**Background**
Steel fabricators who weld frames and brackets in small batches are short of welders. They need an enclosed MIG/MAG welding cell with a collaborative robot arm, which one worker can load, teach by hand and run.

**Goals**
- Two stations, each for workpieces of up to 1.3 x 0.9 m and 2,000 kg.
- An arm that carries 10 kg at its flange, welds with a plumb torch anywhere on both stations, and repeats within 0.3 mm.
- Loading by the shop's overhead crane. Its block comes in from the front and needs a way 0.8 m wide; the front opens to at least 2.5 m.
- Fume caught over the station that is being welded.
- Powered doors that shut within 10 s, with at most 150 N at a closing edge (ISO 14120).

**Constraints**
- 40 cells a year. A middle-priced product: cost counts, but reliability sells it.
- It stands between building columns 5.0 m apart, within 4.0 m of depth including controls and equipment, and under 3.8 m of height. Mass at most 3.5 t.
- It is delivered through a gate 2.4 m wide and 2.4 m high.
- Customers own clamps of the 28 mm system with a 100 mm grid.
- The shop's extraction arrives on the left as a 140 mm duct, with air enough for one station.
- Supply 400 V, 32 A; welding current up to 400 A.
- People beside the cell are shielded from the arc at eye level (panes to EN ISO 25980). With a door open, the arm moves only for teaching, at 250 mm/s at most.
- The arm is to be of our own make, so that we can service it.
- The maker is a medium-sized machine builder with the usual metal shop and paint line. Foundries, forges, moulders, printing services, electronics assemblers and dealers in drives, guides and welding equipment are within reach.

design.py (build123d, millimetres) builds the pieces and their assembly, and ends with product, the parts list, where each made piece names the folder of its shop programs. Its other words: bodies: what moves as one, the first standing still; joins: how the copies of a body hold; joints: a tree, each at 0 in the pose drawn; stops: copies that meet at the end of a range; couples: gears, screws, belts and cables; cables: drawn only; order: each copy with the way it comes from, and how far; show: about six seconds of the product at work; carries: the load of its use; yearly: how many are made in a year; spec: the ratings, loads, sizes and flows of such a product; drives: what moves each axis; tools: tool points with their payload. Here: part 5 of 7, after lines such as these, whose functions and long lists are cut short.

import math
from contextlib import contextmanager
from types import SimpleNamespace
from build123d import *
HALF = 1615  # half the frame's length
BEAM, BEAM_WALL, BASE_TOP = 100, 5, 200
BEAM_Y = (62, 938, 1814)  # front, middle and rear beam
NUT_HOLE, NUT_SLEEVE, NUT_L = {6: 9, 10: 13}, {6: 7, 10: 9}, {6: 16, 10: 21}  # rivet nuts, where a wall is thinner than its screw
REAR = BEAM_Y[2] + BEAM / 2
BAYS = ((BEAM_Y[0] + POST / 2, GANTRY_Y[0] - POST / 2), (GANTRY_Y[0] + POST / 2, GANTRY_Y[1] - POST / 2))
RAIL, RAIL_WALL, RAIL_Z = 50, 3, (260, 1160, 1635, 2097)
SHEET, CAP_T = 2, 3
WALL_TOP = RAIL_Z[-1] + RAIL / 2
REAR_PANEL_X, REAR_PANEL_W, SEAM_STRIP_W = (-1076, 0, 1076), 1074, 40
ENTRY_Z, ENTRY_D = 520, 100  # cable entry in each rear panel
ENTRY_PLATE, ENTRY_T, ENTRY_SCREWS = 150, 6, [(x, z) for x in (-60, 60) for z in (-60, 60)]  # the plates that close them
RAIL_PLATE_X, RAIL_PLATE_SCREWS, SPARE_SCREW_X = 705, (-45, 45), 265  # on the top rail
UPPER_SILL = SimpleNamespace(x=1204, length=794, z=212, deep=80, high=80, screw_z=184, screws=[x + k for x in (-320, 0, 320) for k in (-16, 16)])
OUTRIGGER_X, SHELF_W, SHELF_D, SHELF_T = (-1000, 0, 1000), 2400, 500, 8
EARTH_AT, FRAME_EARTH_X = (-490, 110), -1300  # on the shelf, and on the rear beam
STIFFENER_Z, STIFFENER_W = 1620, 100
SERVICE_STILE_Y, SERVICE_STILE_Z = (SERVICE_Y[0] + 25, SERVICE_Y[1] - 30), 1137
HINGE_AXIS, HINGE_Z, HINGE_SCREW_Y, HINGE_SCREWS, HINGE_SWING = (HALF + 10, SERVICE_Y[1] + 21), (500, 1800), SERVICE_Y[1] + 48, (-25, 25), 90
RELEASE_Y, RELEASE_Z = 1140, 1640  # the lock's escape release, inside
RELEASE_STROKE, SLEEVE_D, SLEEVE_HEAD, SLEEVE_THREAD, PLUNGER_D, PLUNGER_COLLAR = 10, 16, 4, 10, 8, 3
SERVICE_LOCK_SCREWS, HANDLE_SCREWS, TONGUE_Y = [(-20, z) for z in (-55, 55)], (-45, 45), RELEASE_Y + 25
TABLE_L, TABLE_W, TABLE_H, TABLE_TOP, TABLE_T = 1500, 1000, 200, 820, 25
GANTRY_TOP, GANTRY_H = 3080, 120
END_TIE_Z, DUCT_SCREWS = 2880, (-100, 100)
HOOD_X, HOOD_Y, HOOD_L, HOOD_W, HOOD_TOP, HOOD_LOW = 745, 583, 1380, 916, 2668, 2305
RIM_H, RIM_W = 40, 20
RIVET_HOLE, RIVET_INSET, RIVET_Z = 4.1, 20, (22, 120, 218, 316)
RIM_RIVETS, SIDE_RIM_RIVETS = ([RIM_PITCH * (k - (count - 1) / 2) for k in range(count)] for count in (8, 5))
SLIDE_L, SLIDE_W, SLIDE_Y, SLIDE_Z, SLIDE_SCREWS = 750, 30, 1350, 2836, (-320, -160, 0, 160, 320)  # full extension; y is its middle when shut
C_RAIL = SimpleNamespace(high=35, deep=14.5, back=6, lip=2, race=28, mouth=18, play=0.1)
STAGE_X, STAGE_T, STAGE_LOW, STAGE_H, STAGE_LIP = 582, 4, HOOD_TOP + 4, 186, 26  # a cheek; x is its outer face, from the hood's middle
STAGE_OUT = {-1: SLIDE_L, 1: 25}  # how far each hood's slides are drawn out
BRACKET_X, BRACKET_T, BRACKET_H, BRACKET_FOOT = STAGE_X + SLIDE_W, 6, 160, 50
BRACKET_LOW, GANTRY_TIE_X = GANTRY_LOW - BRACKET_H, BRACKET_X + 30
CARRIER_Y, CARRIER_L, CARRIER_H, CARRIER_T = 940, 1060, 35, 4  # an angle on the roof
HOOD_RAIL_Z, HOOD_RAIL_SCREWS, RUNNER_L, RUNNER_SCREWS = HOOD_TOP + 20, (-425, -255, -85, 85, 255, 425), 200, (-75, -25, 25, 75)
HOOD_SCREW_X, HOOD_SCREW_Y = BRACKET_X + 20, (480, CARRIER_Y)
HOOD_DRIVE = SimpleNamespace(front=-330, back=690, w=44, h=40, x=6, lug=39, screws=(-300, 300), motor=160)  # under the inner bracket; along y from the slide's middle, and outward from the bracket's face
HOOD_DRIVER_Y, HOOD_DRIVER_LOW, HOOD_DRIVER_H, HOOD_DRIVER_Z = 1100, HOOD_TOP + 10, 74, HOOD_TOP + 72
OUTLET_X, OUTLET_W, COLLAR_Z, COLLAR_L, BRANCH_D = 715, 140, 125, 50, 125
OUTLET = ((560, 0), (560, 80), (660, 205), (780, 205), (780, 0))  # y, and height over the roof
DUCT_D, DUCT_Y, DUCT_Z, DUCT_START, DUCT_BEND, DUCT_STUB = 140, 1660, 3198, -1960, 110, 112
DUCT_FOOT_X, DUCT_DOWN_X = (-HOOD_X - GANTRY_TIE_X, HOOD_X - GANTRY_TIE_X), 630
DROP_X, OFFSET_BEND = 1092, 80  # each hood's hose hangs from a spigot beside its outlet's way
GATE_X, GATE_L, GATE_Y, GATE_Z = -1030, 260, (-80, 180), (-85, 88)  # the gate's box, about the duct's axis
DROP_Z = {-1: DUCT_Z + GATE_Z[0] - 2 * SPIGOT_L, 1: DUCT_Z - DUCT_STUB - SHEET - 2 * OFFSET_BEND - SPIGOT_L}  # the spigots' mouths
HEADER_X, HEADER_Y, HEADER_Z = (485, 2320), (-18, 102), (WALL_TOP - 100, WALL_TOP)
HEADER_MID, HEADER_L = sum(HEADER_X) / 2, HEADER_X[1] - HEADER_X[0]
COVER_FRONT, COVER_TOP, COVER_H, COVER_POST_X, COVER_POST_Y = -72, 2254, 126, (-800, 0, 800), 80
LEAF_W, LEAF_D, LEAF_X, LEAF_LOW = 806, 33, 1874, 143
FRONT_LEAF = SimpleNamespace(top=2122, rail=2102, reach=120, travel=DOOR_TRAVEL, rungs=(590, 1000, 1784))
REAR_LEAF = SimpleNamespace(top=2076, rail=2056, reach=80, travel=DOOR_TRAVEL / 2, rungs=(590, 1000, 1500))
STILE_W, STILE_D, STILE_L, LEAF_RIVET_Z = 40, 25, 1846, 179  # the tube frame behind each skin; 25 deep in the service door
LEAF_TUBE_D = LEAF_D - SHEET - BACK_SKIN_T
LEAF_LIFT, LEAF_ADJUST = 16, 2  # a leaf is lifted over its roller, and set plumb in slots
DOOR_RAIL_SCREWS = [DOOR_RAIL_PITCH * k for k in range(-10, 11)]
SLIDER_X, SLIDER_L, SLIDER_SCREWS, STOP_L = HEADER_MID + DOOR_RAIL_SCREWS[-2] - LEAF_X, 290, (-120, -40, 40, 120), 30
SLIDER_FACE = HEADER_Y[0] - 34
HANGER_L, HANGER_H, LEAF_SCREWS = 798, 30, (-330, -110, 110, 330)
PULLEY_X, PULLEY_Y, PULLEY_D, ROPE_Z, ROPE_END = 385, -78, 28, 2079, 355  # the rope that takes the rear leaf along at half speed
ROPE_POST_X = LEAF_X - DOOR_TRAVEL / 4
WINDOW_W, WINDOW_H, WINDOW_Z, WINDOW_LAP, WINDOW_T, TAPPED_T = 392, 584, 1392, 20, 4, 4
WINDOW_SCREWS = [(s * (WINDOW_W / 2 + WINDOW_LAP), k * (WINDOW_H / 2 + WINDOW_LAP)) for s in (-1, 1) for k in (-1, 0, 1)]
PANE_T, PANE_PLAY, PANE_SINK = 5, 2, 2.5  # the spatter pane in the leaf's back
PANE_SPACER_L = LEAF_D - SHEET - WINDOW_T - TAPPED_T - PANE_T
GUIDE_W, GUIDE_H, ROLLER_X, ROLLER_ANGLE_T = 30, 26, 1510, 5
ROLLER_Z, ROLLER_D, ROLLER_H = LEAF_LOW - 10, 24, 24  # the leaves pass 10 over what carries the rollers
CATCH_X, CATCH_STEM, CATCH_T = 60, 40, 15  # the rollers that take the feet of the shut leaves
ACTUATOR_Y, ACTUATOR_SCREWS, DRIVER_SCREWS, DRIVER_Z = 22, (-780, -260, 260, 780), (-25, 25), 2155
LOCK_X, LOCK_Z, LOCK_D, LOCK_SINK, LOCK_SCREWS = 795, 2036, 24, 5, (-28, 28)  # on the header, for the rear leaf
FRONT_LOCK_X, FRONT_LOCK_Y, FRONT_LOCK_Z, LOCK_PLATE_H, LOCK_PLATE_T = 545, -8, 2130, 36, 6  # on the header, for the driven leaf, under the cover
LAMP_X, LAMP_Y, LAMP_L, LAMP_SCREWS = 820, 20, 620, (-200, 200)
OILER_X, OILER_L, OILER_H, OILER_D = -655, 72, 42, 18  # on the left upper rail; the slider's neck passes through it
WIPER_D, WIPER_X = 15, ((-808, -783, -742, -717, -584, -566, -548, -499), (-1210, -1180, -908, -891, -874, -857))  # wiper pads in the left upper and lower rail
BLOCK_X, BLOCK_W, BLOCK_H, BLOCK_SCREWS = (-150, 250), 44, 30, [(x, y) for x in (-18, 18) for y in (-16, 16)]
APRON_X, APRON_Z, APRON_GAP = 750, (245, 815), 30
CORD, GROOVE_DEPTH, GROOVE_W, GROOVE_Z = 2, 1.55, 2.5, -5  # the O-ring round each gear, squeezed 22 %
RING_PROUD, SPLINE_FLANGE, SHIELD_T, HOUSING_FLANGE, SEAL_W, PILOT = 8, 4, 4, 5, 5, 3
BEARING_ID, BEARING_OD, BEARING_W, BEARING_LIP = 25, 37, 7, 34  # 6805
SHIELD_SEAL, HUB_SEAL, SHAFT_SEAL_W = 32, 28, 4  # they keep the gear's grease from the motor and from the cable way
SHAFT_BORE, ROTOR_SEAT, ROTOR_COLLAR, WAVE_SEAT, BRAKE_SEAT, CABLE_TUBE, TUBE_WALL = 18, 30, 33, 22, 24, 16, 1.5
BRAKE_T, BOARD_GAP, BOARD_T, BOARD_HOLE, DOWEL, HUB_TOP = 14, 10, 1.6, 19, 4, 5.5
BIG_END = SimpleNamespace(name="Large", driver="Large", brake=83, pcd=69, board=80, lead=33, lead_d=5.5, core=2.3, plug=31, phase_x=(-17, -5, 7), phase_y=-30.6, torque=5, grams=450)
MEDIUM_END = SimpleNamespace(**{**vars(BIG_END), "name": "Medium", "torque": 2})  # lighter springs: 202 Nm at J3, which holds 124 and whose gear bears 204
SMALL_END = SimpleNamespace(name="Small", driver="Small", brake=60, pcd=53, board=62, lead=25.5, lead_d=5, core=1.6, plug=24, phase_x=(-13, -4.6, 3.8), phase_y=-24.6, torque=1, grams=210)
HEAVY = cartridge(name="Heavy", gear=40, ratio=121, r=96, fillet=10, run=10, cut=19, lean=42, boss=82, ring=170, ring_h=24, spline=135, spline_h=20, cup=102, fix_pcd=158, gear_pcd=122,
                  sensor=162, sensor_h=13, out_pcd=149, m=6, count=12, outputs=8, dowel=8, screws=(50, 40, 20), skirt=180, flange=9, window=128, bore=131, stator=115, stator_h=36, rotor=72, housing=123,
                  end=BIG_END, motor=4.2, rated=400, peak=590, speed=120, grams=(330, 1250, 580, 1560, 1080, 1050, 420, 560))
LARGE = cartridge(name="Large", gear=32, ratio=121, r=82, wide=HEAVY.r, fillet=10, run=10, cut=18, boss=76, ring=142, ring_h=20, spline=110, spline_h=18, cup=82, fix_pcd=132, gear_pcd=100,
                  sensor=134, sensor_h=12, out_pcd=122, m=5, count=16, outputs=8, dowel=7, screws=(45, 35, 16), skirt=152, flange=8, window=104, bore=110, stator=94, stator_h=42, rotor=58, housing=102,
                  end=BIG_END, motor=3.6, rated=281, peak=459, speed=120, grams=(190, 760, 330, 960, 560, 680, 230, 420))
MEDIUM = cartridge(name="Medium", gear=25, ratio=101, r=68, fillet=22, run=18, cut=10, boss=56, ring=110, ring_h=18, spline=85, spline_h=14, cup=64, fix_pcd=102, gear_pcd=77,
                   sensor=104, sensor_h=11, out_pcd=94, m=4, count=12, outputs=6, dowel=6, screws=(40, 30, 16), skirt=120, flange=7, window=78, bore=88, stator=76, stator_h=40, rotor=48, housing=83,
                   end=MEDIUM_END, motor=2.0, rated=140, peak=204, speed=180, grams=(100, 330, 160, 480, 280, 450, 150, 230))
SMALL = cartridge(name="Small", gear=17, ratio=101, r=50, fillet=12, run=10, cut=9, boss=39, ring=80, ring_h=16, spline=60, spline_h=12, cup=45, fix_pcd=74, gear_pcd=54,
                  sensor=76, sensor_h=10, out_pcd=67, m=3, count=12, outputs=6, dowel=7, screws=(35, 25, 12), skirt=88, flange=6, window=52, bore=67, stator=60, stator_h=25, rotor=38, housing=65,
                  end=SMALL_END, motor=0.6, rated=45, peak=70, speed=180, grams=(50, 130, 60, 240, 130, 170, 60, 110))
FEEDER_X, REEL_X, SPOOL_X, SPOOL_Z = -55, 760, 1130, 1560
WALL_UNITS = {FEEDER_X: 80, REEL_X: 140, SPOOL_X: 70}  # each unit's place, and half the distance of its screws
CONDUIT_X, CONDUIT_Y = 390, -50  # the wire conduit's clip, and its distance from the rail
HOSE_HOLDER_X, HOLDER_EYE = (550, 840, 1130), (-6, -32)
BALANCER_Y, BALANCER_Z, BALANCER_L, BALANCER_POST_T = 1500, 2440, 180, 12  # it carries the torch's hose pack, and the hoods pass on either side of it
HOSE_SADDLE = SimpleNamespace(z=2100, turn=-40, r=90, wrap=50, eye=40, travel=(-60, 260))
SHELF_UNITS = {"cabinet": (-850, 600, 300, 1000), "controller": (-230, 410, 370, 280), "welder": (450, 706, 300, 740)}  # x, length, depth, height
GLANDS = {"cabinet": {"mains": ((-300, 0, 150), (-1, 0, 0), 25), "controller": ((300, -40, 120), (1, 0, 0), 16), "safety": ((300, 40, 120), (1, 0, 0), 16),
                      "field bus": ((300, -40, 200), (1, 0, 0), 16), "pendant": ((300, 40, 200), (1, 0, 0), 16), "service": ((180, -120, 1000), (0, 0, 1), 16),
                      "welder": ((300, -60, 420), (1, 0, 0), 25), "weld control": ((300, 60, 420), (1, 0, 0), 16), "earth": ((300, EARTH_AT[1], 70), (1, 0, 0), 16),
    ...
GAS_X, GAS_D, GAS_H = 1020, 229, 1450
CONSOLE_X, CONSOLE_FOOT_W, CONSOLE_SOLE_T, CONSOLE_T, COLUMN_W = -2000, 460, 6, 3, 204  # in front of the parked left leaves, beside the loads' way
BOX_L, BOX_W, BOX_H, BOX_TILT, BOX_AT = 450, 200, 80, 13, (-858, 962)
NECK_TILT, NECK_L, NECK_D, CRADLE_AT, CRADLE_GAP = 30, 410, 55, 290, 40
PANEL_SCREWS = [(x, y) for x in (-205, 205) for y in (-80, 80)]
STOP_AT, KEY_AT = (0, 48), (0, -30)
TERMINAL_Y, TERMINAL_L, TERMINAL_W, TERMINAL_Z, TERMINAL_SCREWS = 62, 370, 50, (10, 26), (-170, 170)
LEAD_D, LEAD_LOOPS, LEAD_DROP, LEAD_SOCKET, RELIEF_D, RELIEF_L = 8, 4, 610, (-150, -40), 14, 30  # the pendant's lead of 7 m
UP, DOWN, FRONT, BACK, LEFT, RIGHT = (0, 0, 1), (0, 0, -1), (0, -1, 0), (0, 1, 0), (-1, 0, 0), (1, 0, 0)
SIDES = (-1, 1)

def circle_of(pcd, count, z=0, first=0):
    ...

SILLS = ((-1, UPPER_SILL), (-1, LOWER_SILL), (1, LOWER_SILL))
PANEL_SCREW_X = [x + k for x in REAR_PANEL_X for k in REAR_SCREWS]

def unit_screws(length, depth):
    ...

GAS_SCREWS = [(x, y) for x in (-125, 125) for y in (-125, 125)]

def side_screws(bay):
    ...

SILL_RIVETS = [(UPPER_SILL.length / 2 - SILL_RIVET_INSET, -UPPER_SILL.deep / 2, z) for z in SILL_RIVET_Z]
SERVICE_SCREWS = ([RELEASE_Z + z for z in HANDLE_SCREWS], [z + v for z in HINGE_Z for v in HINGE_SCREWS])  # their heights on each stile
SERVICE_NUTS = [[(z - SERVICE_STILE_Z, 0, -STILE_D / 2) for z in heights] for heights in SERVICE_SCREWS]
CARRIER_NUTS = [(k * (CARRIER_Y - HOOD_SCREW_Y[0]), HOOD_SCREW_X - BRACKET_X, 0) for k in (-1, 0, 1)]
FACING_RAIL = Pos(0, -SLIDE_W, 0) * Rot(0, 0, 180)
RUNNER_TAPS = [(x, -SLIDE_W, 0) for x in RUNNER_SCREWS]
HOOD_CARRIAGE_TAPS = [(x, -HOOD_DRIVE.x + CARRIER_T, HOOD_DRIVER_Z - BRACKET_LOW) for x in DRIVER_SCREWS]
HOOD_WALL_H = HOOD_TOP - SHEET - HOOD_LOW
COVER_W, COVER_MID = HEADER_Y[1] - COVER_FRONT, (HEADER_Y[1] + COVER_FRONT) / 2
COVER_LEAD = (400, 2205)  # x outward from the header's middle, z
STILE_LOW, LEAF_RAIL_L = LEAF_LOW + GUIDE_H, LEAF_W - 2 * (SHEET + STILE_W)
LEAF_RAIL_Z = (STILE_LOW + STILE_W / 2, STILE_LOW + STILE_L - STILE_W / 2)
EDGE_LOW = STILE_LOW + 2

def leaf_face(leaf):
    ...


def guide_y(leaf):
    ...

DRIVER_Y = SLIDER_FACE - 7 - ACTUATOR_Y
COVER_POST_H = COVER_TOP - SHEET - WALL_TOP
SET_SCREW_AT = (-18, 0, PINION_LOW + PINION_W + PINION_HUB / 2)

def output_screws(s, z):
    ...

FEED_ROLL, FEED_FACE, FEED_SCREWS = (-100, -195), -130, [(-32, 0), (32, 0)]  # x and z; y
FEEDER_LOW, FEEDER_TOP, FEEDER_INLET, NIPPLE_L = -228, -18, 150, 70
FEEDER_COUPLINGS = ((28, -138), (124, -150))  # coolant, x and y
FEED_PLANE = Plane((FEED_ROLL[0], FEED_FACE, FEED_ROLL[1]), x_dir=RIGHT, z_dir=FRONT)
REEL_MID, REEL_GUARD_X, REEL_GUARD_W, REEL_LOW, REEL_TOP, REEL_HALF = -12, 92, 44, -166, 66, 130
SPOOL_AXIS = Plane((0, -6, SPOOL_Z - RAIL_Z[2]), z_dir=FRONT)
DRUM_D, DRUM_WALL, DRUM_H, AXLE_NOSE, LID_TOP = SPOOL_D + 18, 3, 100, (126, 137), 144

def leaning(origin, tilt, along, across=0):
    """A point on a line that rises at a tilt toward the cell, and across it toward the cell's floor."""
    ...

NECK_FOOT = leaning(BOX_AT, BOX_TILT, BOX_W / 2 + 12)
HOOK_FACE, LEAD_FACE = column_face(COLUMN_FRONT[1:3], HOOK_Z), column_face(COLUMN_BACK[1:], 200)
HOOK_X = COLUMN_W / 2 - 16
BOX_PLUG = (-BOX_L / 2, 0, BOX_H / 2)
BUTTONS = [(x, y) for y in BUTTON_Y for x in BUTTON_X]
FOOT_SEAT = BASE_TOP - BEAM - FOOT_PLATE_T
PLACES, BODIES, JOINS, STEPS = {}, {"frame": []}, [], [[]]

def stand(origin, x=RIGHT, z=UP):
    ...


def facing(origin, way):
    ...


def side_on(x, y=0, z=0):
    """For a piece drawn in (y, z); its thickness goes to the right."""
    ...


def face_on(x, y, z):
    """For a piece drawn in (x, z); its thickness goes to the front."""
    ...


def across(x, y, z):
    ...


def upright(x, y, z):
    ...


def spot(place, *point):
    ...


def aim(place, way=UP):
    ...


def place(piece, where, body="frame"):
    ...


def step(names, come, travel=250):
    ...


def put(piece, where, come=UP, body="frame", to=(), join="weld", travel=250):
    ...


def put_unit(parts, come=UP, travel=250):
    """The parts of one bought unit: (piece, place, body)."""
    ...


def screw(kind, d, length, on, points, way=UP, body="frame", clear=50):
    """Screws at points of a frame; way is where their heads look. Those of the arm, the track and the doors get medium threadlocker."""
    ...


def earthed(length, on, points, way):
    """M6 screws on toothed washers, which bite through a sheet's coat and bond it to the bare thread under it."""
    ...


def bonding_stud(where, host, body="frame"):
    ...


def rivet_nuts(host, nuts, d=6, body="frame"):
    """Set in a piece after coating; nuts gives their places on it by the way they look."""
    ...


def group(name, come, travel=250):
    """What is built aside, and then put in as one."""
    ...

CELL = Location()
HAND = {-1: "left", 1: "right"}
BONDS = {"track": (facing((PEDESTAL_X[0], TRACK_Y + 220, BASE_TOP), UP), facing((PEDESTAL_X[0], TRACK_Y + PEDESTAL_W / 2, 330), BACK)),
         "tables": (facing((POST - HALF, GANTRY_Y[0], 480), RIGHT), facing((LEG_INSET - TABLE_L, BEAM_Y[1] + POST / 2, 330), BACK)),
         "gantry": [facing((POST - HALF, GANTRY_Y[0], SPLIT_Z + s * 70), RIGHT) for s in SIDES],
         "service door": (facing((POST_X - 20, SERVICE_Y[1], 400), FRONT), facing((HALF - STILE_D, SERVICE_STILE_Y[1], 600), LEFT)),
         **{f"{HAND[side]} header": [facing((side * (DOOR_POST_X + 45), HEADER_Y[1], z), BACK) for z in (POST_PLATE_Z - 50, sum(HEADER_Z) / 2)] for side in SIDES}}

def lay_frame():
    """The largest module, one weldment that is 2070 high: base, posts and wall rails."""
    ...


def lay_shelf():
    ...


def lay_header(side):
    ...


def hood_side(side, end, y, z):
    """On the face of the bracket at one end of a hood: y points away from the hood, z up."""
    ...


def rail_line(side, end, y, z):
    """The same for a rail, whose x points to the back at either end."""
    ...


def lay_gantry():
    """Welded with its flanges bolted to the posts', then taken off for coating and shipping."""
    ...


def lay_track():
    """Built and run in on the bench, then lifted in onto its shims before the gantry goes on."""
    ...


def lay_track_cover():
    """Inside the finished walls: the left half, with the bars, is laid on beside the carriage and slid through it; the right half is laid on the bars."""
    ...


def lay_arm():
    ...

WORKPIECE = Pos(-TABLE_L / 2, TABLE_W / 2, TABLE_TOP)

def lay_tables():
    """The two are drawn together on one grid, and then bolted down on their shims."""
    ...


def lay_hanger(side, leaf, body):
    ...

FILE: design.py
def lay_leaf(side, leaf, body):
    """Two skins on a frame of tube, which keeps them from twisting."""
    x, face, front = side * LEAF_X, leaf_face(leaf), leaf is FRONT_LEAF
    y, back = face + SHEET + LEAF_TUBE_D / 2, face + LEAF_D
    with group(body, [(0, 0, LEAF_LIFT), (0, -250, 0)]):
        shell = put("Front leaf" if front else "Rear leaf", stand((x, face, (leaf.top + LEAF_LOW) / 2), LEFT, BACK), body=body)
        stiles = [put("Leaf stile", upright(x + s * (LEAF_RAIL_L + STILE_W) / 2, y, STILE_LOW + STILE_L / 2), BACK, body, [shell]) for s in SIDES]
        rails = [put("Foot rail" if front and z == LEAF_RAIL_Z[0] else "Leaf rail", Pos(x, y, z), BACK, body, stiles) for z in (*LEAF_RAIL_Z, *leaf.rungs)]
        put("Leaf guide", stand((x, guide_y(leaf), STILE_LOW), z=DOWN), BACK, body, [shell, rails[0]])
        put("Front leaf back" if front else "Rear leaf back", face_on(x, back, 0), BACK, body, [shell, rails[0]])
        if front:
            step([place("Rivet", facing((x + u, face, LEAF_RIVET_Z), FRONT), body) for u in LEAF_SCREWS], FRONT, 20)
            put("Window", face_on(x, face + SHEET + WINDOW_T, WINDOW_Z), BACK, body)
            put("Window frame", face_on(x, face + SHEET + WINDOW_T + TAPPED_T, WINDOW_Z), BACK, body)
            screw("Button", 4, 16, CELL, [(x + u, face, WINDOW_Z + v) for u, v in WINDOW_SCREWS], FRONT, body)
            pane = face_on(x, back, WINDOW_Z)
            step([place("Pane spacer", pane * Pos(u, v, PANE_T), body) for u, v in WINDOW_SCREWS], BACK, 40)
            put("Spatter pane", pane, BACK, body)
            screw("Button", 4, 8, pane, [(u, v, PANE_SINK) for u, v in WINDOW_SCREWS], DOWN, body)
            put("Safety edge", stand((x - side * LEAF_W / 2, face + LEAF_D / 2, EDGE_LOW), (-side, 0, 0)), (-side, 0, 0), body, [shell], "glue")
        else:
            put("Roller angle", side_on(side * ROLLER_X, face, ROLLER_Z), FRONT, body, [shell])
            put("Guide roller", Pos(side * ROLLER_X, guide_y(FRONT_LEAF), ROLLER_Z), UP, body, travel=30)
            put("Rear edge", stand((x + side * LEAF_W / 2, face + LEAF_D / 2, EDGE_LOW), (side, 0, 0)), (side, 0, 0), body, [shell], "glue")
    screw("Button", 6, 16, CELL, [(x + u, face, leaf.rail) for u in LEAF_SCREWS], FRONT, body)


def lay_door(side):
    name, mid = HAND[side], side * HEADER_MID
    front, rear, open_x = f"{name} door", f"{name} rear leaf", LEAF_X + SLIDER_X
    for leaf, body in ((FRONT_LEAF, front), (REAR_LEAF, rear)):
        line = Pos(0, HEADER_Y[0], leaf.rail)
        stops = (open_x + (SLIDER_L + STOP_L) / 2, open_x - leaf.travel - (SLIDER_L + STOP_L) / 2)
        fittings = [("Rail wiper", line * Pos(x, 0, 0), "frame") for x in WIPER_X[leaf is REAR_LEAF]]
        if leaf is FRONT_LEAF:
            fittings += [(piece, line * Pos(OILER_X, 0, 0) * Rot(0, turn, 0), "frame") for piece, turn in (("Oiler wick", 0), ("Oiler tank", 0), ("Oiler tank", 180))]
        _, slider, *stops = put_unit([("Door rail", line * Pos(mid, 0, 0), "frame"), ("Door slider", line * Pos(side * open_x, 0, 0), body),
                                      *[("Rail stop", line * Pos(side * u, 0, 0), "frame") for u in stops], *fittings * (side < 0)], FRONT)
        STOPS.extend({"joint": body, "at": at, "between": [slider, stop]} for at, stop in zip((0, leaf.travel), stops))
        screw("Button", 5, 8, line, [(mid + u, -3, 0) for u in DOOR_RAIL_SCREWS], FRONT)
    axis = Pos(mid, ACTUATOR_Y, WALL_TOP)
    put_unit([("Door actuator", axis, "frame"), ("Actuator carriage", Pos(side * open_x, ACTUATOR_Y, WALL_TOP), front)])
    screw("Button", 6, 10, axis, [(u, 32, 4) for u in ACTUATOR_SCREWS])
    for x, leaf in ((ROLLER_X, REAR_LEAF), (CATCH_X, FRONT_LEAF)):
        put("Guide roller", Pos(side * x, guide_y(leaf), ROLLER_Z), travel=30)
    put("Rope post", facing((side * ROPE_POST_X, HEADER_Y[0], ROPE_Z - 1), FRONT), FRONT, travel=60)
    for lock in (Pos(side * LOCK_X, HEADER_Y[0], LOCK_Z), Pos(side * FRONT_LOCK_X, FRONT_LOCK_Y, FRONT_LOCK_Z) * Rot(0, 180, 0)):
        put("Door lock", lock, FRONT)
        screw("Cap", 4, 25, lock, [(u, LOCK_SINK - LOCK_D, 0) for u in LOCK_SCREWS], FRONT)
    for leaf, body in ((REAR_LEAF, rear), (FRONT_LEAF, front)):
        lay_hanger(side, leaf, body)
        lay_leaf(side, leaf, body)
    step([place("Cover post", Pos(mid + u, COVER_POST_Y, WALL_TOP)) for u in COVER_POST_X], UP, 30)
    cover = put("Header cover", stand((mid, COVER_MID, COVER_TOP), z=DOWN), travel=140)
    for piece, way in (("Cover grommet", side), ("Box plug", -side)):  # the cables enter outside the wall
        put(piece, facing((mid + way * COVER_LEAD[0], HEADER_Y[1], COVER_LEAD[1]), FRONT), BACK, to=[cover], join="snap", travel=30)
    screw("Button", 6, 10, CELL, [(mid + u, COVER_POST_Y, COVER_TOP) for u in COVER_POST_X])
    lamp = Pos(side * LAMP_X, LAMP_Y, HEADER_Z[0])
    put("Work lamp", lamp, DOWN)
    screw("Button", 5, 8, lamp, [(u, 22, -3) for u in LAMP_SCREWS], DOWN)
    put("End buffer", facing((side * (HEADER_X[1] + CAP_T), HEADER_Y[0] + 24, REAR_LEAF.rail), (side, 0, 0)), (side, 0, 0), to=["Header cap-1" if side < 0 else "Header cap-4"], join="glue")


SERVICE_LOCK = Pos(HALF, RELEASE_Y, RELEASE_Z)
RELEASE = SERVICE_LOCK * facing((-RAIL, 0, 0), LEFT)

def lay_service_door():
    body, x, y, skin = "service door", HALF - STILE_D / 2, sum(SERVICE_STILE_Y) / 2, HALF + SHEET
    put("Service lock", SERVICE_LOCK, RIGHT)
    screw("Button", 6, 20, SERVICE_LOCK, [(6, u, v) for u, v in SERVICE_LOCK_SCREWS], RIGHT)
    put_unit([("Release sleeve", RELEASE, "frame"), ("Escape release", RELEASE, "release plunger")], LEFT, 100)
    with group(body, RIGHT):
        stiles = [put(piece, upright(x, u, SERVICE_STILE_Z), LEFT, body) for piece, u in zip(("Lock stile", "Hinge stile"), SERVICE_STILE_Y)]
        bonding_stud(BONDS[body][1], stiles[1], body)
        for end, stile, nuts in zip(SIDES, stiles, SERVICE_NUTS):
            put("Service rail", across(x, y, SERVICE_STILE_Z + end * (STILE_L - STILE_W) / 2), LEFT, body, stiles)
            rivet_nuts(stile, {DOWN: nuts}, body=body)
        panel = put("Service panel", side_on(HALF), RIGHT, body, stiles)
        put("Service stiffener", stand((HALF - 20, y, STIFFENER_Z), BACK, RIGHT), LEFT, body, [panel])
        put("Service handle", Pos(skin, SERVICE_STILE_Y[0], RELEASE_Z), RIGHT, body)
        screw("Button", 6, 25, CELL, [(skin + 6, SERVICE_STILE_Y[0], z) for z in SERVICE_SCREWS[0]], RIGHT, body)
        for z in HINGE_Z:
            put_unit([("Hinge leaf", Pos(*HINGE_AXIS, z), "frame"), ("Hinge flap", Pos(*HINGE_AXIS, z), body)], RIGHT)
        screw("Button", 6, 20, CELL, [(skin + 4, SERVICE_STILE_Y[1], z) for z in SERVICE_SCREWS[1]], RIGHT, body)
    screw("Button", 6, 20, CELL, [(HALF + 4, HINGE_SCREW_Y, z) for z in SERVICE_SCREWS[1]], RIGHT)


def lay_sills():
    for piece, (side, s) in reversed([*zip(("Upper sill", "Lower sill", "Grey sill"), SILLS)]):
        y = BEAM_Y[0] - BEAM / 2
        where = Pos(side * s.x, y - s.deep / 2, s.z)
        if s is UPPER_SILL:
            with group("upper sill", FRONT, 100):
                put(piece, where)
                put("Sill cap", where * Pos(s.length / 2, SHEET - s.deep / 2, 0), RIGHT)
                step([place("Rivet", where * facing(p, FRONT)) for p in SILL_RIVETS], FRONT, 20)
        else:
            put(piece, where, travel=100)
        screw("Button", 6, 16, CELL, [(side * s.x + u, y - SHEET, s.screw_z) for u in s.screws], FRONT, clear=110)


STAGES, HOOD_DRIVES = [], {}
COLLARS = {side: facing((side * OUTLET_X, OUTLET[-1][0] + COLLAR_L, HOOD_TOP + COLLAR_Z), BACK) for side in SIDES}
DROPS = {side: facing((side * DROP_X, DUCT_Y, DROP_Z[side]), DOWN) for side in SIDES}


def lay_hood_slides(side):
    """The drive, and at each end of the hood the telescopic slide, the cheek, and the runner with the hood's rail."""
    hood, out, a = f"{HAND[side]} hood", STAGE_OUT[side], HOOD_DRIVE
    under = hood_side(side, -side, SLIDE_Y, BRACKET_LOW)
    HOOD_DRIVES[hood] = put_unit([(f"{hood.capitalize()} actuator", across(*spot(under, 0, a.x, 0)), "frame"),
                                  ("Hood carriage", hood_side(side, -side, HOOD_DRIVER_Y, BRACKET_LOW) * Pos(0, a.x, 0), hood)], DOWN, 80)
    screw("Button", 6, 12, under, [(x, a.lug, -4) for x in a.screws], DOWN)
    for end in SIDES:
        name = f"{hood} {'outer' if end == side else 'inner'}"
        line, stage, y = rail_line(side, end, SLIDE_Y, SLIDE_Z), f"{name} cheek", SLIDE_Y - out
        fixed, beam, moving = put_unit([("Slide rail", line, "frame"), ("Slide beam", line * Pos(-out / 2, 0, 0), f"{name} beam"), ("Cheek rail", line * Pos(-out, 0, 0) * FACING_RAIL, stage)], (-end, 0, 0), 60)
        screw("Button", 6, 12, line, [(x, BRACKET_T, 0) for x in SLIDE_SCREWS], BACK)
        face = stand((side * HOOD_X + end * STAGE_X, y, 0), (0, -end, 0), (-end, 0, 0))
        with group(stage, (-end, 0, 0), 60):
            cheek = put("Hood cheek", face * Pos(0, STAGE_LOW + STAGE_H / 2, 0), body=stage)
            put("Hood gusset", stand((face.position.X, y - SLIDE_L / 2 - STAGE_T * (end > 0), STAGE_LOW), (-end, 0, 0), (0, end, 0)), FRONT, stage, [cheek])
        screw("Button", 6, 10, face, [(x, SLIDE_Z, STAGE_T) for x in SLIDE_SCREWS], body=stage)
        put_unit([("Hood runner", rail_line(side, end, y, HOOD_RAIL_Z), stage), ("Hood rail", rail_line(side, end, CARRIER_Y, HOOD_RAIL_Z), hood)], DOWN, 60)
        screw("Button", 6, 12, face, [(x, HOOD_RAIL_Z, STAGE_T) for x in RUNNER_SCREWS], body=stage)
        STAGES.append(SimpleNamespace(name=name, hood=hood, line=line, out=out, fixed=fixed, beam=beam, moving=moving))


def lay_hood(side):
    """Riveted corners; rim, baffle, roof and outlet are TIG welded. It is lifted under its rails, and its carriers are screwed to them."""
    x0, z, outlet, hood = side * HOOD_X, HOOD_LOW + HOOD_WALL_H / 2, side * OUTLET_X, f"{HAND[side]} hood"
    with group(hood, [(0, 0, -90), (0, -1700, 0)]):
        long = [put("Long rim", stand((x0, HOOD_Y + s * (HOOD_W - RIM_W) / 2, HOOD_LOW - RIM_H / 2), (-s, 0, 0)), UP, hood) for s in SIDES]
        short = [put("Short rim", stand((x0 + s * (HOOD_L - RIM_W) / 2, HOOD_Y, HOOD_LOW - RIM_H / 2), (0, s, 0)), UP, hood, long) for s in SIDES]
        put("Hood baffle", Pos(x0, HOOD_Y, HOOD_LOW - RIM_H / 2), UP, hood, long)
        walls = [put("Hood side", stand((x0 + s * HOOD_L / 2, HOOD_Y, z), (0, -s, 0), (-s, 0, 0)), UP, hood, [rim]) for s, rim in zip(SIDES, short)]
        for s, rim in zip(SIDES, long):
            y = HOOD_Y + s * HOOD_W / 2
            walls.append(put("Hood face", face_on(x0, y + SHEET * (s < 0), z), (0, s, 0), hood, [rim]))
            step([place("Rivet", facing((x0 + u * (HOOD_L / 2 - RIVET_INSET), y, HOOD_LOW + v), (0, s, 0)), hood) for u in SIDES for v in RIVET_Z], (0, s, 0), 20)
            put("Rim strip", face_on(x0, y + SHEET * (s > 0), HOOD_LOW - RIM_H / 2), (0, s, 0), hood, travel=20)
            step([place("Rivet", facing((x0 + u, y + s * SHEET, HOOD_LOW - RIM_H / 2), (0, s, 0)), hood) for u in RIM_RIVETS], (0, s, 0), 20)
            strip = stand((x0 + s * HOOD_L / 2, HOOD_Y, HOOD_LOW - RIM_H / 2), BACK, (s, 0, 0))
            put("Side strip", strip, (s, 0, 0), hood, travel=20)
            step([place("Rivet", strip * Pos(u, 0, SHEET), hood) for u in SIDE_RIM_RIVETS], (s, 0, 0), 20)
        roof = put("Hood roof", Pos(x0, HOOD_Y, HOOD_TOP - SHEET) if side > 0 else stand((x0, HOOD_Y, HOOD_TOP), LEFT, DOWN), UP, hood, walls)
        wrap = put("Outlet wrap", side_on(outlet, 0, HOOD_TOP), UP, hood, [roof])
        for s in SIDES:
            put("Outlet cheek", side_on(outlet + s * (OUTLET_W - SHEET) / 2 - SHEET / 2, 0, HOOD_TOP), (s, 0, 0), hood, [wrap, roof])
        collar = put("Outlet collar", COLLARS[side] * Pos(0, 0, -COLLAR_L), BACK, hood, [wrap])
        put("Hose cuff", COLLARS[side], BACK, hood, [collar], "clamp", 50)
        driver = hood_side(side, -side, HOOD_DRIVER_Y, 0)
        for end in SIDES:
            with group(f"{hood} {HAND[end]} carrier", UP, 60):
                carrier = put("Hood carrier", hood_side(side, end, CARRIER_Y, HOOD_TOP), UP, hood)
                if end != side:
                    put("Hood driver", driver * face_on(0, 2 * CARRIER_T, HOOD_DRIVER_LOW + HOOD_DRIVER_H / 2), UP, hood, [carrier])
                rivet_nuts(carrier, {DOWN: [nut for nut in CARRIER_NUTS if nut[0] * end >= 0]}, body=hood)
        screw("Button", 6, 20, CELL, [(x0 + s * HOOD_SCREW_X, y, HOOD_TOP - SHEET) for s in SIDES for y in HOOD_SCREW_Y], DOWN, hood)
    for end in SIDES:
        screw("Button", 6, 10, hood_side(side, end, CARRIER_Y, HOOD_RAIL_Z), [(x, CARRIER_T, 0) for x in HOOD_RAIL_SCREWS], BACK, hood)
    screw("Button", 6, 12, driver, [(x, 2 * CARRIER_T, HOOD_DRIVER_Z) for x in DRIVER_SCREWS], BACK, hood)


GATE = Pos(GATE_X, DUCT_Y, DUCT_Z)


def lay_duct():
    axis = Pos(0, DUCT_Y, DUCT_Z)
    put_unit([*[(piece, axis, "frame") for piece in ("Duct", "Duct end", "Duct offset")], *[("Duct foot", axis * Pos(x, 0, 0), "frame") for x in DUCT_FOOT_X],
              ("Duct gate", GATE, "frame"), ("Gate cylinder", GATE, "frame"), ("Gate rod", GATE, "gate blade"), ("Gate blade", GATE, "gate blade")])
    screw("Button", 6, 20, CELL, [(x, DUCT_Y + y, GANTRY_TOP + 4) for x in DUCT_FOOT_X for y in DUCT_SCREWS])
    for side, spigot in zip(SIDES, ("Duct gate-1", "Duct offset-1")):
        put("Hose cuff", DROPS[side], DOWN, to=[spigot], join="clamp", travel=50)


def panel_screws(points, way):
    earthed(16, CELL, [p for p in points if p[2] == RAIL_Z[0]], way)
    screw("Button", 6, 16, CELL, [p for p in points if p[2] > RAIL_Z[0]], way)


def lay_panels():
    for side, piece, bay in ((-1, "Front side panel", BAYS[0]), (-1, "Rear side panel", BAYS[1]), (1, "Front side panel", BAYS[0])):
        put(piece, side_on(side * HALF - SHEET * (side < 0)), [(side * 20, 0, 0), (0, 40, 0), (side * 250, 0, 0)])
        panel_screws([(side * (HALF + SHEET), y, z) for y, z in side_screws(bay)], (side, 0, 0))
    for x in sorted(REAR_PANEL_X, key=abs, reverse=True):
        with group(f"rear panel at {x}", BACK):
            panel = put("Rear panel", face_on(x, REAR + SHEET, 0))
            for side in SIDES * (x == 0):
                put("Seam strip", face_on(side * REAR_PANEL_X[-1] / 2, REAR + 2 * SHEET, (BASE_TOP + WALL_TOP) / 2), BACK, to=[panel])
            rivet_nuts(panel, {DOWN: [(u, ENTRY_Z + v, 0) for u, v in ENTRY_SCREWS]})
    panel_screws([(x, REAR + SHEET, z) for x in PANEL_SCREW_X for z in RAIL_Z], BACK)
    for x, (piece, t, length) in zip(REAR_PANEL_X, (("Blind plate", SHEET, 16), ("Middle entry plate", ENTRY_T, 20), ("Right entry plate", ENTRY_T, 20))):
        where = face_on(x, REAR + SHEET + t, ENTRY_Z)
        put(piece, where, BACK, travel=30)
        screw("Button", 6, length, where, [(u, v, 0) for u, v in ENTRY_SCREWS], DOWN)


def on_wall(x):
    return Pos(x, REAR - RAIL, RAIL_Z[2])


def on_shelf(x):
    return Pos(x, REAR + SHELF_D / 2 + 10, BASE_TOP + SHELF_T)


FEED_AXIS = on_wall(FEEDER_X) * FEED_PLANE.location
MAINS_PLUG = Pos(-1500, REAR + SHELF_D + 120, 0) * Rot(0, 0, 180)
HOLDERS = Pos(0, REAR - RAIL / 2, RAIL_Z[-1] - RAIL / 2)
BALANCER, HOSE_CREST = across(0, BALANCER_Y, BALANCER_Z), Pos(0, BALANCER_Y, HOSE_SADDLE.z) * Rot(0, 0, HOSE_SADDLE.turn)


def lay_welding_set():
    feeder, reel, spool = (on_wall(x) for x in WALL_UNITS)
    put_unit([*[(piece, feeder, "frame") for piece in ("Feeder frame", "Feeder case", "Pressure lever")], ("Wire nipple", feeder * facing((FEEDER_INLET, CONDUIT_Y, 0), RIGHT), "frame"),
              *[("Feeder coupling", feeder * Pos(x, y, FEEDER_TOP), "frame") for x, y in FEEDER_COUPLINGS]], FRONT, 60)
    put_unit([("Feed motor", FEED_AXIS, "frame"), ("Feed roll", FEED_AXIS, "feed roll")], FRONT, 130)
    screw("Button", 5, 16, FEED_AXIS, [(x, y, 4) for x, y in FEED_SCREWS])
    put_unit([("Reel frame", reel, "frame"), ("Reel lever", reel * Pos(REEL_MID, 0, 0), "frame"), *[("Reel guard", reel * Pos(REEL_MID + s * REEL_GUARD_X, 0, 0), "frame") for s in SIDES]], FRONT, 60)
    put_unit([("Spool holder", spool, "frame"), ("Spool hub", spool, "spool")], FRONT, 60)
    screw("Button", 6, 20, CELL, [(x + s * half, REAR - RAIL - 6, RAIL_Z[2]) for x, half in WALL_UNITS.items() for s in SIDES], FRONT, clear=220)
    for piece, body in (("Wire spool", "spool"), ("Spool nut", "spool"), ("Spool cover", "frame")):
        put(piece, spool, FRONT, body, travel=160)
    put("Conduit clip", on_wall(CONDUIT_X), FRONT, travel=30)
    step([place("Hose holder", HOLDERS * Pos(x, 0, 0)) for x in HOSE_HOLDER_X], [(0, 0, -30), (0, -150, 0), (0, 0, 200)])
    top_rail = face_on(0, REAR - RAIL, RAIL_Z[-1])
    put("Rail plate", top_rail * Pos(RAIL_PLATE_X, 0, 0), FRONT, travel=30)
    screw("Button", 6, 16, top_rail, [(SPARE_SCREW_X, 0, 0), *((RAIL_PLATE_X + x, 0, SHEET) for x in RAIL_PLATE_SCREWS)])
    put("Spring balancer", BALANCER, DOWN, travel=40)
    put("Hose saddle", HOSE_CREST, RIGHT, "hose saddle")
    put("Earth stud", on_shelf(0) * Pos(*EARTH_AT, 0), travel=30)
    for piece, (name, (x, length, depth, _)) in zip(("Switch cabinet", "Robot controller", "Power source"), SHELF_UNITS.items()):
        with group(name, BACK, 500):
            put(piece, on_shelf(x))
            for at, way, d in GLANDS[name].values():
                put("Thin cable gland" if d < 20 else "Thick cable gland", on_shelf(x) * facing(at, way), way, travel=20)
        screw("Button", 8, 12, on_shelf(x), [(u, v, 4) for u, v in unit_screws(length, depth)])
    holder = put("Gas stand", on_shelf(GAS_X), BACK, travel=500)
    screw("Button", 8, 12, on_shelf(GAS_X), [(u, v, 4) for u, v in GAS_SCREWS])
    put("Gas cylinder", on_shelf(GAS_X) * Pos(0, 0, 4), to=[holder], join="rests", travel=950)
    put("Mains plug", MAINS_PLUG)


def on_console(point, tilt):
    return Pos(CONSOLE_X, *point) * Rot(tilt, 0, 0)


BUTTON_BOX = on_console(BOX_AT, BOX_TILT)
PANEL = BUTTON_BOX * Pos(0, 0, BOX_H + SHEET)
TERMINALS = BUTTON_BOX * Pos(0, TERMINAL_Y, 0)
NECK = on_console(leaning(NECK_FOOT, 90 - NECK_TILT, CRADLE_AT), 90 - NECK_TILT)
CONSOLE_LEAD = side_on(CONSOLE_X) * LEAD_FACE.location
PENDANT = NECK * Pos(0, SHEET, CRADLE_GAP + SHEET)
HOOK = side_on(CONSOLE_X) * HOOK_FACE.location * Pos(HOOK_X, 0, 0)
PENDANT_SOCKET = BUTTON_BOX * Pos(*LEAD_SOCKET, 0)


def lay_console():
    middle = side_on(CONSOLE_X)
    sole = put("Console sole", Pos(CONSOLE_X, 0, 0))
    foot = put("Console foot", middle, to=[sole])
    for s in SIDES:
        put("Foot cheek", side_on(CONSOLE_X + s * (CONSOLE_FOOT_W - CONSOLE_T) / 2 - CONSOLE_T / 2), (s, 0, 0), to=[sole, foot])
    sides = [put("Column side", side_on(CONSOLE_X + s * (COLUMN_W + CONSOLE_T) / 2 - CONSOLE_T / 2), to=[foot]) for s in SIDES]
    back = put("Column back", middle, (0, 0.6, 0.8), to=sides, travel=200)
    front = put("Column front", middle, FRONT, to=sides)
    put("Cable hook", HOOK, aim(HOOK), to=[front], travel=20)
    neck = put("Column neck", middle, aim(NECK), to=sides)
    box = put("Button box", BUTTON_BOX, aim(BUTTON_BOX), to=sides)
    for x, _ in PANEL_SCREWS[::2]:
        put("Panel bar", BUTTON_BOX * Pos(x, 0, BOX_H - TAPPED_T), aim(PANEL), to=[box])
    spacer = put("Cradle spacer", NECK * upright(0, 0, CRADLE_GAP / 2), aim(NECK), to=[neck])
    cradle = put("Pendant cradle", NECK * Pos(0, 0, CRADLE_GAP), aim(NECK), to=[spacer])
    put("Console grommet", CONSOLE_LEAD * Rot(180, 0, 0), aim(CONSOLE_LEAD), to=[back], join="snap", travel=30)
    put("Cover grommet", TERMINALS * Pos(0, 0, SHEET) * Rot(180, 0, 0), aim(PANEL), to=[box], join="snap", travel=90)
    put("Box plug", BUTTON_BOX * facing(BOX_PLUG, RIGHT), LEFT, to=[box], join="snap", travel=30)
    put("Pendant socket", PENDANT_SOCKET, aim(PANEL, DOWN), travel=30)
    put("Socket nut", PENDANT_SOCKET * Pos(0, 0, SHEET), aim(PANEL), travel=90)
    put("Pendant plug", PENDANT_SOCKET, aim(PANEL, DOWN), travel=30)
    put("Terminal block", TERMINALS, aim(PANEL), travel=90)
    screw("Button", 4, 10, TERMINALS, [(x, 0, 0) for x in TERMINAL_SCREWS], DOWN)
    panel = put("Button panel", PANEL * Pos(0, 0, -SHEET), aim(PANEL), travel=60)
    screw("Button", 4, 8, PANEL, [(x, y, 0) for x, y in PANEL_SCREWS])
    for piece, places in (("Push button", BUTTONS), ("Key switch", [KEY_AT]), ("Stop button", [STOP_AT])):
        names = [place(piece, PANEL * Pos(x, y, 0)) for x, y in places]
        step(names, aim(PANEL), 60)
        JOINS.extend([name, panel, "clamp"] for name in names)
    pendant = put_unit([(piece, PENDANT, "frame") for piece in ("Pendant", "Pendant screen", "Pendant stop")], aim(NECK), 60)
    JOINS.append([pendant[0], cradle, "rests"])


STOPS = []
lay_frame()
lay_track()
lay_gantry()
lay_arm()
lay_tables()
lay_sills()
lay_panels()
for hand in SIDES:
    lay_hood_slides(hand)
    lay_hood(hand)
for hand in SIDES:
    lay_header(hand)
    lay_door(hand)
lay_duct()
lay_service_door()
lay_track_cover()
lay_shelf()
lay_welding_set()
lay_console()
put("Workpiece", WORKPIECE, to=["Table top-1"], join="rests")


# ================================================================ pieces
GREY, RED, BLACK, WHITE, PALE, GREEN = "#4d5158 paint", "#dc3f2f paint", "#26282c paint", "#eef0f1 paint", "#d6e2ea paint", "#7cc242 paint"
S235, DC01, SHEET_ALU, BAR_ALU = "mild steel S235", "steel DC01", "aluminium 5052-H32", "aluminium 6061-T6"
PITCH = {3: 0.5, 4: 0.7, 5: 0.8, 6: 1, 8: 1.25, 10: 1.5, 12: 1.75, 16: 2, 20: 2.5, 48: 3}


def made(material, finish, *names):
    return {name: {"folder": name.lower().replace(" ", "_"), "material": material, "finish": finish} for name in names}


def bought(what, finish, grams, material="steel", **more):
    return {"bought": what, "finish": finish, "material": material, "grams": grams, **more}


def threads(d, starts, way, depth, male=False, pitch=None):
    return [{"male": male, "d": d, "pitch": pitch or PITCH[d], "from": list(p), "to": list(Vector(p) + Vector(way) * depth)} for p in starts]


def stud(d, length, way=DOWN, pitch=None):
    return threads(d, [(0, 0, 0)], way, length, True, pitch)


def cartridge_pieces(s):
    n, g = s.name, s.grams
    gear = f"strain wave reducer size {s.gear}, {s.ratio}:1, hollow, with crossed roller output bearing"
    motor = f"frameless servo motor {s.stator} mm, 48 V, {s.motor} Nm"
    return {
        **made(BAR_ALU, "aluminium", f"{n} motor housing", f"{n} bearing shield", f"{n} output hub"),
        **made("steel C45", "steel", f"{n} rotor shaft"),
        **made("stainless steel 304", "stainless steel", f"{n} cable tube"),
        **made("PA12", WHITE, f"{n} cover"),
        **made("foam", "#eef0f1 foam", f"{n} gasket"),  # closed-cell EPDM, as white as the links
        f"{n} O-ring": {"bought": f"ORING {s.ring}x{CORD}"},
        f"{n} flexspline": bought(gear, "steel", g[0]),
        f"{n} circular spline": bought(gear, "steel", g[1]),
        f"{n} wave generator": bought(gear, "steel", g[2]),
        f"{n} output outer ring": bought(gear, "steel", g[3]),
        f"{n} output inner ring": bought(gear, "steel", g[4], threads=threads(s.m, circle_of(s.gear_pcd, s.count, RING_PROUD), DOWN, s.ring_h - 3)),
        f"{n} stator": bought(motor, "copper", g[5]),
        f"{n} rotor": bought(motor, "blackened steel", g[6]),
        f"{n} torque sensor": bought(f"flange torque sensor {s.sensor} mm, {s.peak} Nm, 3.3 V", "aluminium", g[7], "aluminium", threads=threads(s.m, output_screws(s, s.face), DOWN, s.sensor_h)),
        f"{n} lip seal": bought(f"shaft seal {s.ring} x {s.skirt} x {SEAL_W}", "black rubber", s.ring // 8, "rubber NBR"),
    }


def brake_pieces(end):
    what = f"spring-applied holding brake {end.brake} mm, {end.torque} Nm, 48 V 6 W"
    return {f"{end.name} brake": bought(what, "blackened steel", end.grams, threads=threads(3, circle_of(end.pcd, 3, -BRAKE_T - BOARD_GAP, 60), UP, 8)),
            f"{end.name} brake disc": bought(what, "steel", 40)}


def gland_threads(name):
    return [thread for at, way, d in GLANDS[name].values() for thread in threads(d, [at], -Vector(way), 10, pitch=1.5)]


GUIDE, DOOR_RAIL, ACTUATOR = "profile rail guide size 20", "ball cage slide in hardened C-rail 28, slider 290, with end stops", "toothed belt linear actuator, gear motor 24 V 90 W"
HINGE, TUBE_BEARING = "screw-on hinge 80 with a stop at 90 degrees", "thin ball bearing 6702-2RS C3, 15 x 21 x 4"
ROTOR_BEARING = "thin ball bearing 6805-2RS C3, 25 x 37 x 7"
TRACK_MOTOR, RACK_SET = "servo motor 230 V 400 W with brake, absolute encoder and right-angle planetary gearbox 10:1", "rack and pinion set, module 2, 25 teeth"
TORCH_SET, FEEDER, REEL = "water-cooled MIG/MAG robot torch 400 A with teach grip", "feeder 42 V with gas solenoid", "reel feeder 42 V 100 W"
SPOOL, DUCT, PENDANT_SET = "spool holder with drag brake", "extraction duct 140 with feet and two-way slide gate with electric cylinder 24 V 20 W", "tablet pendant 24 V with emergency stop, enabling switch and 7 m of lead"
TELESCOPE, HOOD_GUIDE = "telescopic ball slide 35 x 30, three members, 750 long, full extension", "ball cage slide in hardened C-rail 35, runner 200 for 300 Nm of pitch, with end stops"
HOOD_ACTUATOR = "toothed belt linear actuator, stroke 800, gear motor 24 V 60 W with brake"
FEED_MOTOR = "wire feed gear motor 42 V 150 W with rolls, 25 m/min"
RELEASE_SET = "escape release for the guard lock: sleeve M16 x 1.5 and plunger with detent, stroke 10"
SPOOL_NOSE = lambda z: [SPOOL_AXIS.from_local_coords((0, 0, z))]
PIECES = {
    **made(S235, GREY, "Front beam", "Middle beam", "Rear beam", "Base tie", "Base cap", "Outrigger", "Shelf", "Foot plate", "Roller arm", "Floor plank", "Floor strip", "End tie", "Door post", "Gantry post",
           "Door jamb", "Long side rail", "Short side rail", "Rear rail", "Feeder rail", "Top rail", "Cross brace", "Left header", "Right header", "Header cap", "Gantry beam",
           "Gantry tie", "Gantry cap", "Lifting lug", "Hood bracket", "Bracket rib", "Hood cheek", "Hood carrier", "Hood gusset", "Hood driver", "Balancer post",
           "Track pedestal", "Track beam", "Track end", "Chain trough",
           "Table leg", "Leg plate", "Front hanger", "Rear hanger", "Door driver", "Window frame", "Carriage plate", "Sill rest", "Front plank", "Bay floor", "Catch bracket",
           "Outrigger plate", "Post plate", "Rail stub", "Hinge post", "Post flange", "Lock post", "Door lintel", "Header plate", "Lock plate", "Striker pad", "Gantry leg", "Gantry flange",
           "Track pad", "Track foot", "Rail seat", "Rack seat", "Carriage cheek", "Carriage saddle"),
    **made("galvanised steel DX51D", "zinc steel", "Track shim", "Leg shim"),
    **made(DC01, GREY, "Front side panel", "Rear side panel", "Rear panel", "Header cover", "Track apron", "Track cover", "Seam strip"),
    **made(DC01, RED, "Front leaf", "Rear leaf", "Leaf guide", "Service panel", "Service stiffener"),
    **made(S235, RED, "Upper sill", "Lower sill", "Roller angle", "Leaf stile", "Leaf rail", "Foot rail", "Lock stile", "Hinge stile", "Service rail"),
    "Grey sill": {"folder": "lower_sill", "material": S235, "finish": GREY},
    **made("structural steel S355", "steel", "Table top", "Table side", "Table end", "Table rib", "Leg pad"),  # bare and oiled: the welding current returns through it
    **made(SHEET_ALU, PALE, "Hood roof", "Hood face", "Hood side", "Hood baffle", "Rim strip"),
    **made("aluminium 6063-T6", PALE, "Long rim", "Short rim"),
    **made(SHEET_ALU, "#3a3c40 paint", "Outlet wrap", "Outlet cheek"),
    **made("aluminium 6063-T6", "#3a3c40 paint", "Outlet collar"),
    **made(S235, BLACK, "Console sole", "Console foot", "Foot cheek", "Column side", "Column front", "Column neck", "Column back", "Button box", "Panel bar", "Cradle spacer", "Pendant cradle"),
    **made(SHEET_ALU, "#e4e4e4 paint", "Button panel"),
    **made("aluminium A356", WHITE, "Shoulder", "Upper arm", "Elbow", "Forearm", "Wrist"),
    **made(BAR_ALU, BLACK, "Arm base", "Torch mount"),
    **made(BAR_ALU, GREEN, "Base ring", "Flange ring"),
    **made(BAR_ALU, "aluminium", "Tool flange", "Torch clamp"),
    **made("FR4", "green", "Large driver board", "Small driver board"),
    **cartridge_pieces(HEAVY), **cartridge_pieces(LARGE), **cartridge_pieces(MEDIUM), **cartridge_pieces(SMALL),
    **made(DC01, RED, "Front leaf back", "Rear leaf back", "Sill cap", "Rail plate"),
    **made(DC01, GREY, "Blind plate"),
    **made(S235, GREY, "Splice bar"),
    **made("galvanised steel DX51D", "zinc steel", "Header shim"),
    **made(SHEET_ALU, PALE, "Side strip"),
    **made(SHEET_ALU, WHITE, "Label plate"),
    **brake_pieces(BIG_END), **brake_pieces(MEDIUM_END), **brake_pieces(SMALL_END),
    "Cover stud": bought("snap stud 4.5 with hexagon collar, M3", "stainless steel", 1, "stainless steel", threads=stud(3, 8)),
    "Motor encoder ring": bought("magnetic encoder ring 45 mm, NdFeB, 10 pole pairs on its face", "blackened steel", 37),
    "Output encoder ring": bought("magnetic encoder ring 26 mm, NdFeB, 5 pole pairs on its face", "blackened steel", 7),
    "Bearing inner ring": bought(ROTOR_BEARING, "steel", 9),
    "Bearing outer ring": bought(ROTOR_BEARING, "steel", 13),
    "Tube bearing inner ring": bought(TUBE_BEARING, "steel", 1.4),
    "Tube bearing outer ring": bought(TUBE_BEARING, "steel", 2),
    "Shield seal": bought(f"shaft seal {BEARING_ID} x {SHIELD_SEAL} x {SHAFT_SEAL_W}", "black rubber", 2, "rubber FKM"),
    "Hub seal": bought(f"shaft seal {WAVE_SEAT} x {HUB_SEAL} x {SHAFT_SEAL_W}", "black rubber", 2, "rubber FKM"),
    "Base socket": bought("hybrid socket M20, 48 V 30 A, 24 V and bus", "nickel", 70, "brass", threads=stud(20, 9, pitch=1.5)),
    "Guide rail": bought(GUIDE, "steel", 6600),
    "Guide block": bought(GUIDE, "steel", 300, threads=threads(5, [(x, y, BLOCK_H) for x, y in BLOCK_SCREWS], DOWN, 8)),
    "Rack": bought(RACK_SET, "blackened steel", 9200),
    "Pinion": bought(RACK_SET, "blackened steel", 370, threads=threads(5, [SET_SCREW_AT], RIGHT, 8)),
    "Set screw": {"bought": "ISO4026 M5x8"},
    "Track motor": bought(TRACK_MOTOR, BLACK, 3900),
    "Track shaft": bought(TRACK_MOTOR, "steel", 290),
    "Apron post": bought("hexagon spacer M6 x 30", "zinc steel", 19, threads=stud(6, 8) + threads(6, [(0, 0, APRON_GAP)], DOWN, 14)),
    "Track buffer": bought("rubber buffer 40 x 30, M8", "black rubber", 60, "rubber", threads=stud(8, 12)),
    "Levelling foot": bought("levelling foot 120, M20, with lock nut", "zinc steel", 1500, threads=threads(20, [(0, 0, FOOT_SEAT)], UP, 50, True)),
    "Return socket": bought("welding cable socket 70 mm2, M10", "brass", 230, "brass", threads=stud(10, 12)),

    "Rope pulley": bought("rope pulley 28 on a ball bearing, M6", "zinc steel", 33, threads=stud(6, 14)),
    "Rope nipple": bought("rope clamp M6 x 6", "zinc steel", 6, threads=stud(6, 14)),
    "Rope post": bought("rope clamp M6 x 50", "zinc steel", 26, threads=stud(6, 8)),
    "Leg bolt": {"bought": "ISO4017 M10x35"},
    "Module bolt": {"bought": "ISO4017 M10x25"},
    "Header bolt": {"bought": "ISO4017 M10x30"},
    "Toothed washer": bought("toothed contact washer DIN 6798 A 6.4", "zinc steel", 0.35),
    "Table bolt": bought("fitted connecting bolt for the 28 mm system, M16", "blackened steel", 390, threads=threads(16, [(0, 0, 1 - 2 * TABLE_T)], DOWN, 19, True)),
    "Table nut": bought("collar nut for the 28 mm system, M16", "blackened steel", 68, threads=threads(16, [(0, 0, 0)], UP, 16)),
    **{f"Rivet nut M{d}": bought(f"knurled flush rivet nut M{d}", "zinc steel", grams, threads=threads(d, [(0, 0, -NUT_SLEEVE[d])], DOWN, NUT_L[d] - NUT_SLEEVE[d])) for d, grams in ((6, 4), (10, 10))},
    "Rivet": {"bought": "RIVET 4x4"},
    "Door rail": bought(DOOR_RAIL, "#f0f2f4 paint", 1900),
    "Door slider": bought(DOOR_RAIL, "zinc steel", 1300, threads=threads(8, [(x, SLIDER_FACE - HEADER_Y[0], 0) for x in SLIDER_SCREWS], BACK, 14)),
    "Rail stop": bought(DOOR_RAIL, "blackened steel", 70),
    "Oiler tank": bought(DOOR_RAIL, "#e0564a plastic", 10, "PA6"),
    "Oiler wick": bought(DOOR_RAIL, "#e0564a plastic", 4, "PA6"),
    "Rail wiper": bought(DOOR_RAIL, "black plastic", 0.5, "PA6"),
    "Door actuator": bought(ACTUATOR, "aluminium", 6500, "aluminium"),
    "Actuator carriage": bought(ACTUATOR, "aluminium", 450, "aluminium", threads=threads(6, [(x, DRIVER_Y, DRIVER_Z - WALL_TOP) for x in DRIVER_SCREWS], BACK, 14)),
    "Cover post": bought("hexagon spacer M6 x 130", "zinc steel", 85, threads=stud(6, 8) + threads(6, [(0, 0, COVER_POST_H)], DOWN, 14)),
    "Guide roller": bought("door guide roller 24 on a ball bearing, M6", "steel", 50, threads=stud(6, 8)),
    "Safety edge": bought("safety contact edge 36 x 30, stepped, with safety radio transmitter", "black rubber", 750, "rubber EPDM"),
    "Rear edge": bought("safety contact edge 28 x 30 with safety radio transmitter", "black rubber", 650, "rubber EPDM"),
    "Window": bought("welding protection pane to EN ISO 25980, dark, flame-retardant polycarbonate 4 mm, cut and drilled to order", "#15171a plastic", 1500, "PC V0"),
    "Spatter pane": bought("spatter pane, clear flame-retardant polycarbonate 5 mm, cut and drilled to order", "clear", 1880, "PC V0"),
    "Pane spacer": bought("hexagon spacer M4 x 18", "zinc steel", 4, threads=threads(4, [(0, 0, 0)], UP, PANE_SPACER_L)),
    "Hinge leaf": bought(HINGE, "zinc steel", 260),
    "Hinge flap": bought(HINGE, "zinc steel", 180),
    "Service lock": bought("guard locking switch 24 V, two channels, for hinged doors", "#c0281e plastic", 480, "PA6", threads=threads(SLEEVE_D, [(0, 0, 0)], RIGHT, SLEEVE_THREAD + 3, pitch=1.5)),
    "Release sleeve": bought(RELEASE_SET, "zinc steel", 80, threads=threads(SLEEVE_D, [(0, 0, -RAIL)], DOWN, SLEEVE_THREAD, True, 1.5)),
    "Escape release": bought(RELEASE_SET, "#c0281e plastic", 45),
    "Service handle": bought("door handle with coded tongue for a guard lock", BLACK, 290, "aluminium"),
    "End buffer": bought("self-adhesive bumper 36 x 32", "#c0281e plastic", 30, "rubber"),
    "Door lock": bought("guard locking switch 24 V, two channels, with escape release", "#c0281e plastic", 250, "PA6"),
    "Lock striker": bought("coded striker for a guard lock", "stainless steel", 100),
    "Work lamp": bought("LED tube lamp 24 V 12 W", "#e8874f plastic", 400, "PC"),
    **{name: bought(TELESCOPE, finish, 1650, threads=threads(6, [(x, 0, 0) for x in SLIDE_SCREWS], FRONT, C_RAIL.back)) for name, finish in (("Slide rail", "zinc steel"), ("Cheek rail", "blackened steel"))},
    "Slide beam": bought(TELESCOPE, "zinc steel", 2100),
    "Hood rail": bought(HOOD_GUIDE, "blackened steel", 2400, threads=threads(6, [(x, 0, 0) for x in HOOD_RAIL_SCREWS], FRONT, C_RAIL.back)),
    "Hood runner": bought(HOOD_GUIDE, "blackened steel", 920, threads=threads(6, RUNNER_TAPS, BACK, 12)),
    "Left hood actuator": bought(HOOD_ACTUATOR, BLACK, 4200, "aluminium"),
    "Right hood actuator": bought(HOOD_ACTUATOR, BLACK, 4200, "aluminium"),
    "Hood carriage": bought(HOOD_ACTUATOR, BLACK, 200, "aluminium", threads=threads(6, HOOD_CARRIAGE_TAPS, FRONT, 12)),
    "Duct": bought(DUCT, PALE, 3500),
    "Duct end": bought(DUCT, PALE, 1750),
    "Duct offset": bought(DUCT, GREY, 1150),
    "Duct gate": bought(DUCT, PALE, 4500),
    "Gate blade": bought(DUCT, WHITE, 1000),
    "Gate cylinder": bought(DUCT, PALE, 1500, "aluminium"),
    "Gate rod": bought(DUCT, "stainless steel", 600),
    "Duct foot": bought(DUCT, PALE, 450),
    "Hose cuff": bought("cuff 125 of the flexible fume hose, with hose clip", "#4a4d52 plastic", 80, "rubber"),
    "Middle entry plate": bought("split cable entry plate 150 with inserts for 22, 12 and 10", "black plastic", 150, "PA6"),
    "Right entry plate": bought("split cable entry plate 150 with inserts for 16, 16 and 10", "black plastic", 150, "PA6"),
    "Cover grommet": bought("cable grommet 24 x 2", "black rubber", 3, "rubber"),
    "Console grommet": bought("cable grommet 24 x 3", "black rubber", 3, "rubber"),
    "Mains plug": bought("CEE plug 400 V 32 A, five poles", "#c0281e plastic", 260, "PA6"),
    "Upper arm strap": bought("hose strap with clip, 191", "grey rubber", 60, "rubber"),
    "Forearm strap": bought("hose strap with clip, 96", "grey rubber", 45, "rubber"),
    "Hose holder": bought("hose support 26, M6", "black plastic", 40, "PA6", threads=stud(6, 14, UP)),
    "Spring balancer": bought("spring balancer 1.5 to 2.5 kg with 1.6 m of rope, on a stud M6 with lock nut", BLACK, 900, "aluminium", threads=stud(6, 14, UP)),
    "Hose saddle": bought("hose pack saddle 26 for a balancer", "#4a4d52 plastic", 30, "PA6"),
    "Torch body": bought(TORCH_SET, "#777b82 plastic", 700, "PA6"),
    "Torch grip": bought(TORCH_SET, "#a03a36 plastic", 200, "PA6"),
    "Torch neck": bought(TORCH_SET, "chrome", 350, "brass"),
    "Gas nozzle": bought(TORCH_SET, "copper", 140, "copper"),
    "Feeder frame": bought(FEEDER, "#1d1d20 plastic", 3200, "PA6", threads=threads(5, [FEED_PLANE.from_local_coords(p) for p in FEED_SCREWS], BACK, 14)),
    "Feeder case": bought(FEEDER, "#dc3f2f plastic", 2200, "ABS"),
    "Pressure lever": bought(FEEDER, "aluminium", 160, "aluminium"),
    "Feeder coupling": bought(FEEDER, "nickel", 60, "brass"),
    "Wire nipple": bought(FEEDER, "copper", 120, "brass"),
    "Feed motor": bought(FEED_MOTOR, "blackened steel", 1300),
    "Feed roll": bought(FEED_MOTOR, "blackened steel", 220),
    "Reel frame": bought(REEL, "#1d1d20 plastic", 4200, "PA6"),
    "Reel guard": bought(REEL, "#dc3f2f plastic", 200, "ABS"),
    "Reel lever": bought(REEL, "#e9c4c0 plastic", 35, "PA6"),
    "Spool holder": bought(SPOOL, BLACK, 1700, threads=threads(12, SPOOL_NOSE(AXLE_NOSE[0]), FRONT, AXLE_NOSE[1] - AXLE_NOSE[0], True)),
    "Spool hub": bought(SPOOL, "black plastic", 260, "PA6", threads=threads(48, SPOOL_NOSE(111), FRONT, 13, True)),
    "Spool nut": bought("spool nut M48 x 3", "black plastic", 30, "PA6", threads=threads(48, SPOOL_NOSE(113), FRONT, 10)),
    "Wire spool": bought("spool 300 with 15 kg of 1.2 mm welding wire", "copper", 15600),
    "Spool cover": bought("screw-on lid for the spool holder 300, M12", "#55595f plastic", 330, "ABS", threads=threads(12, SPOOL_NOSE(AXLE_NOSE[0] + 1), FRONT, 14)),
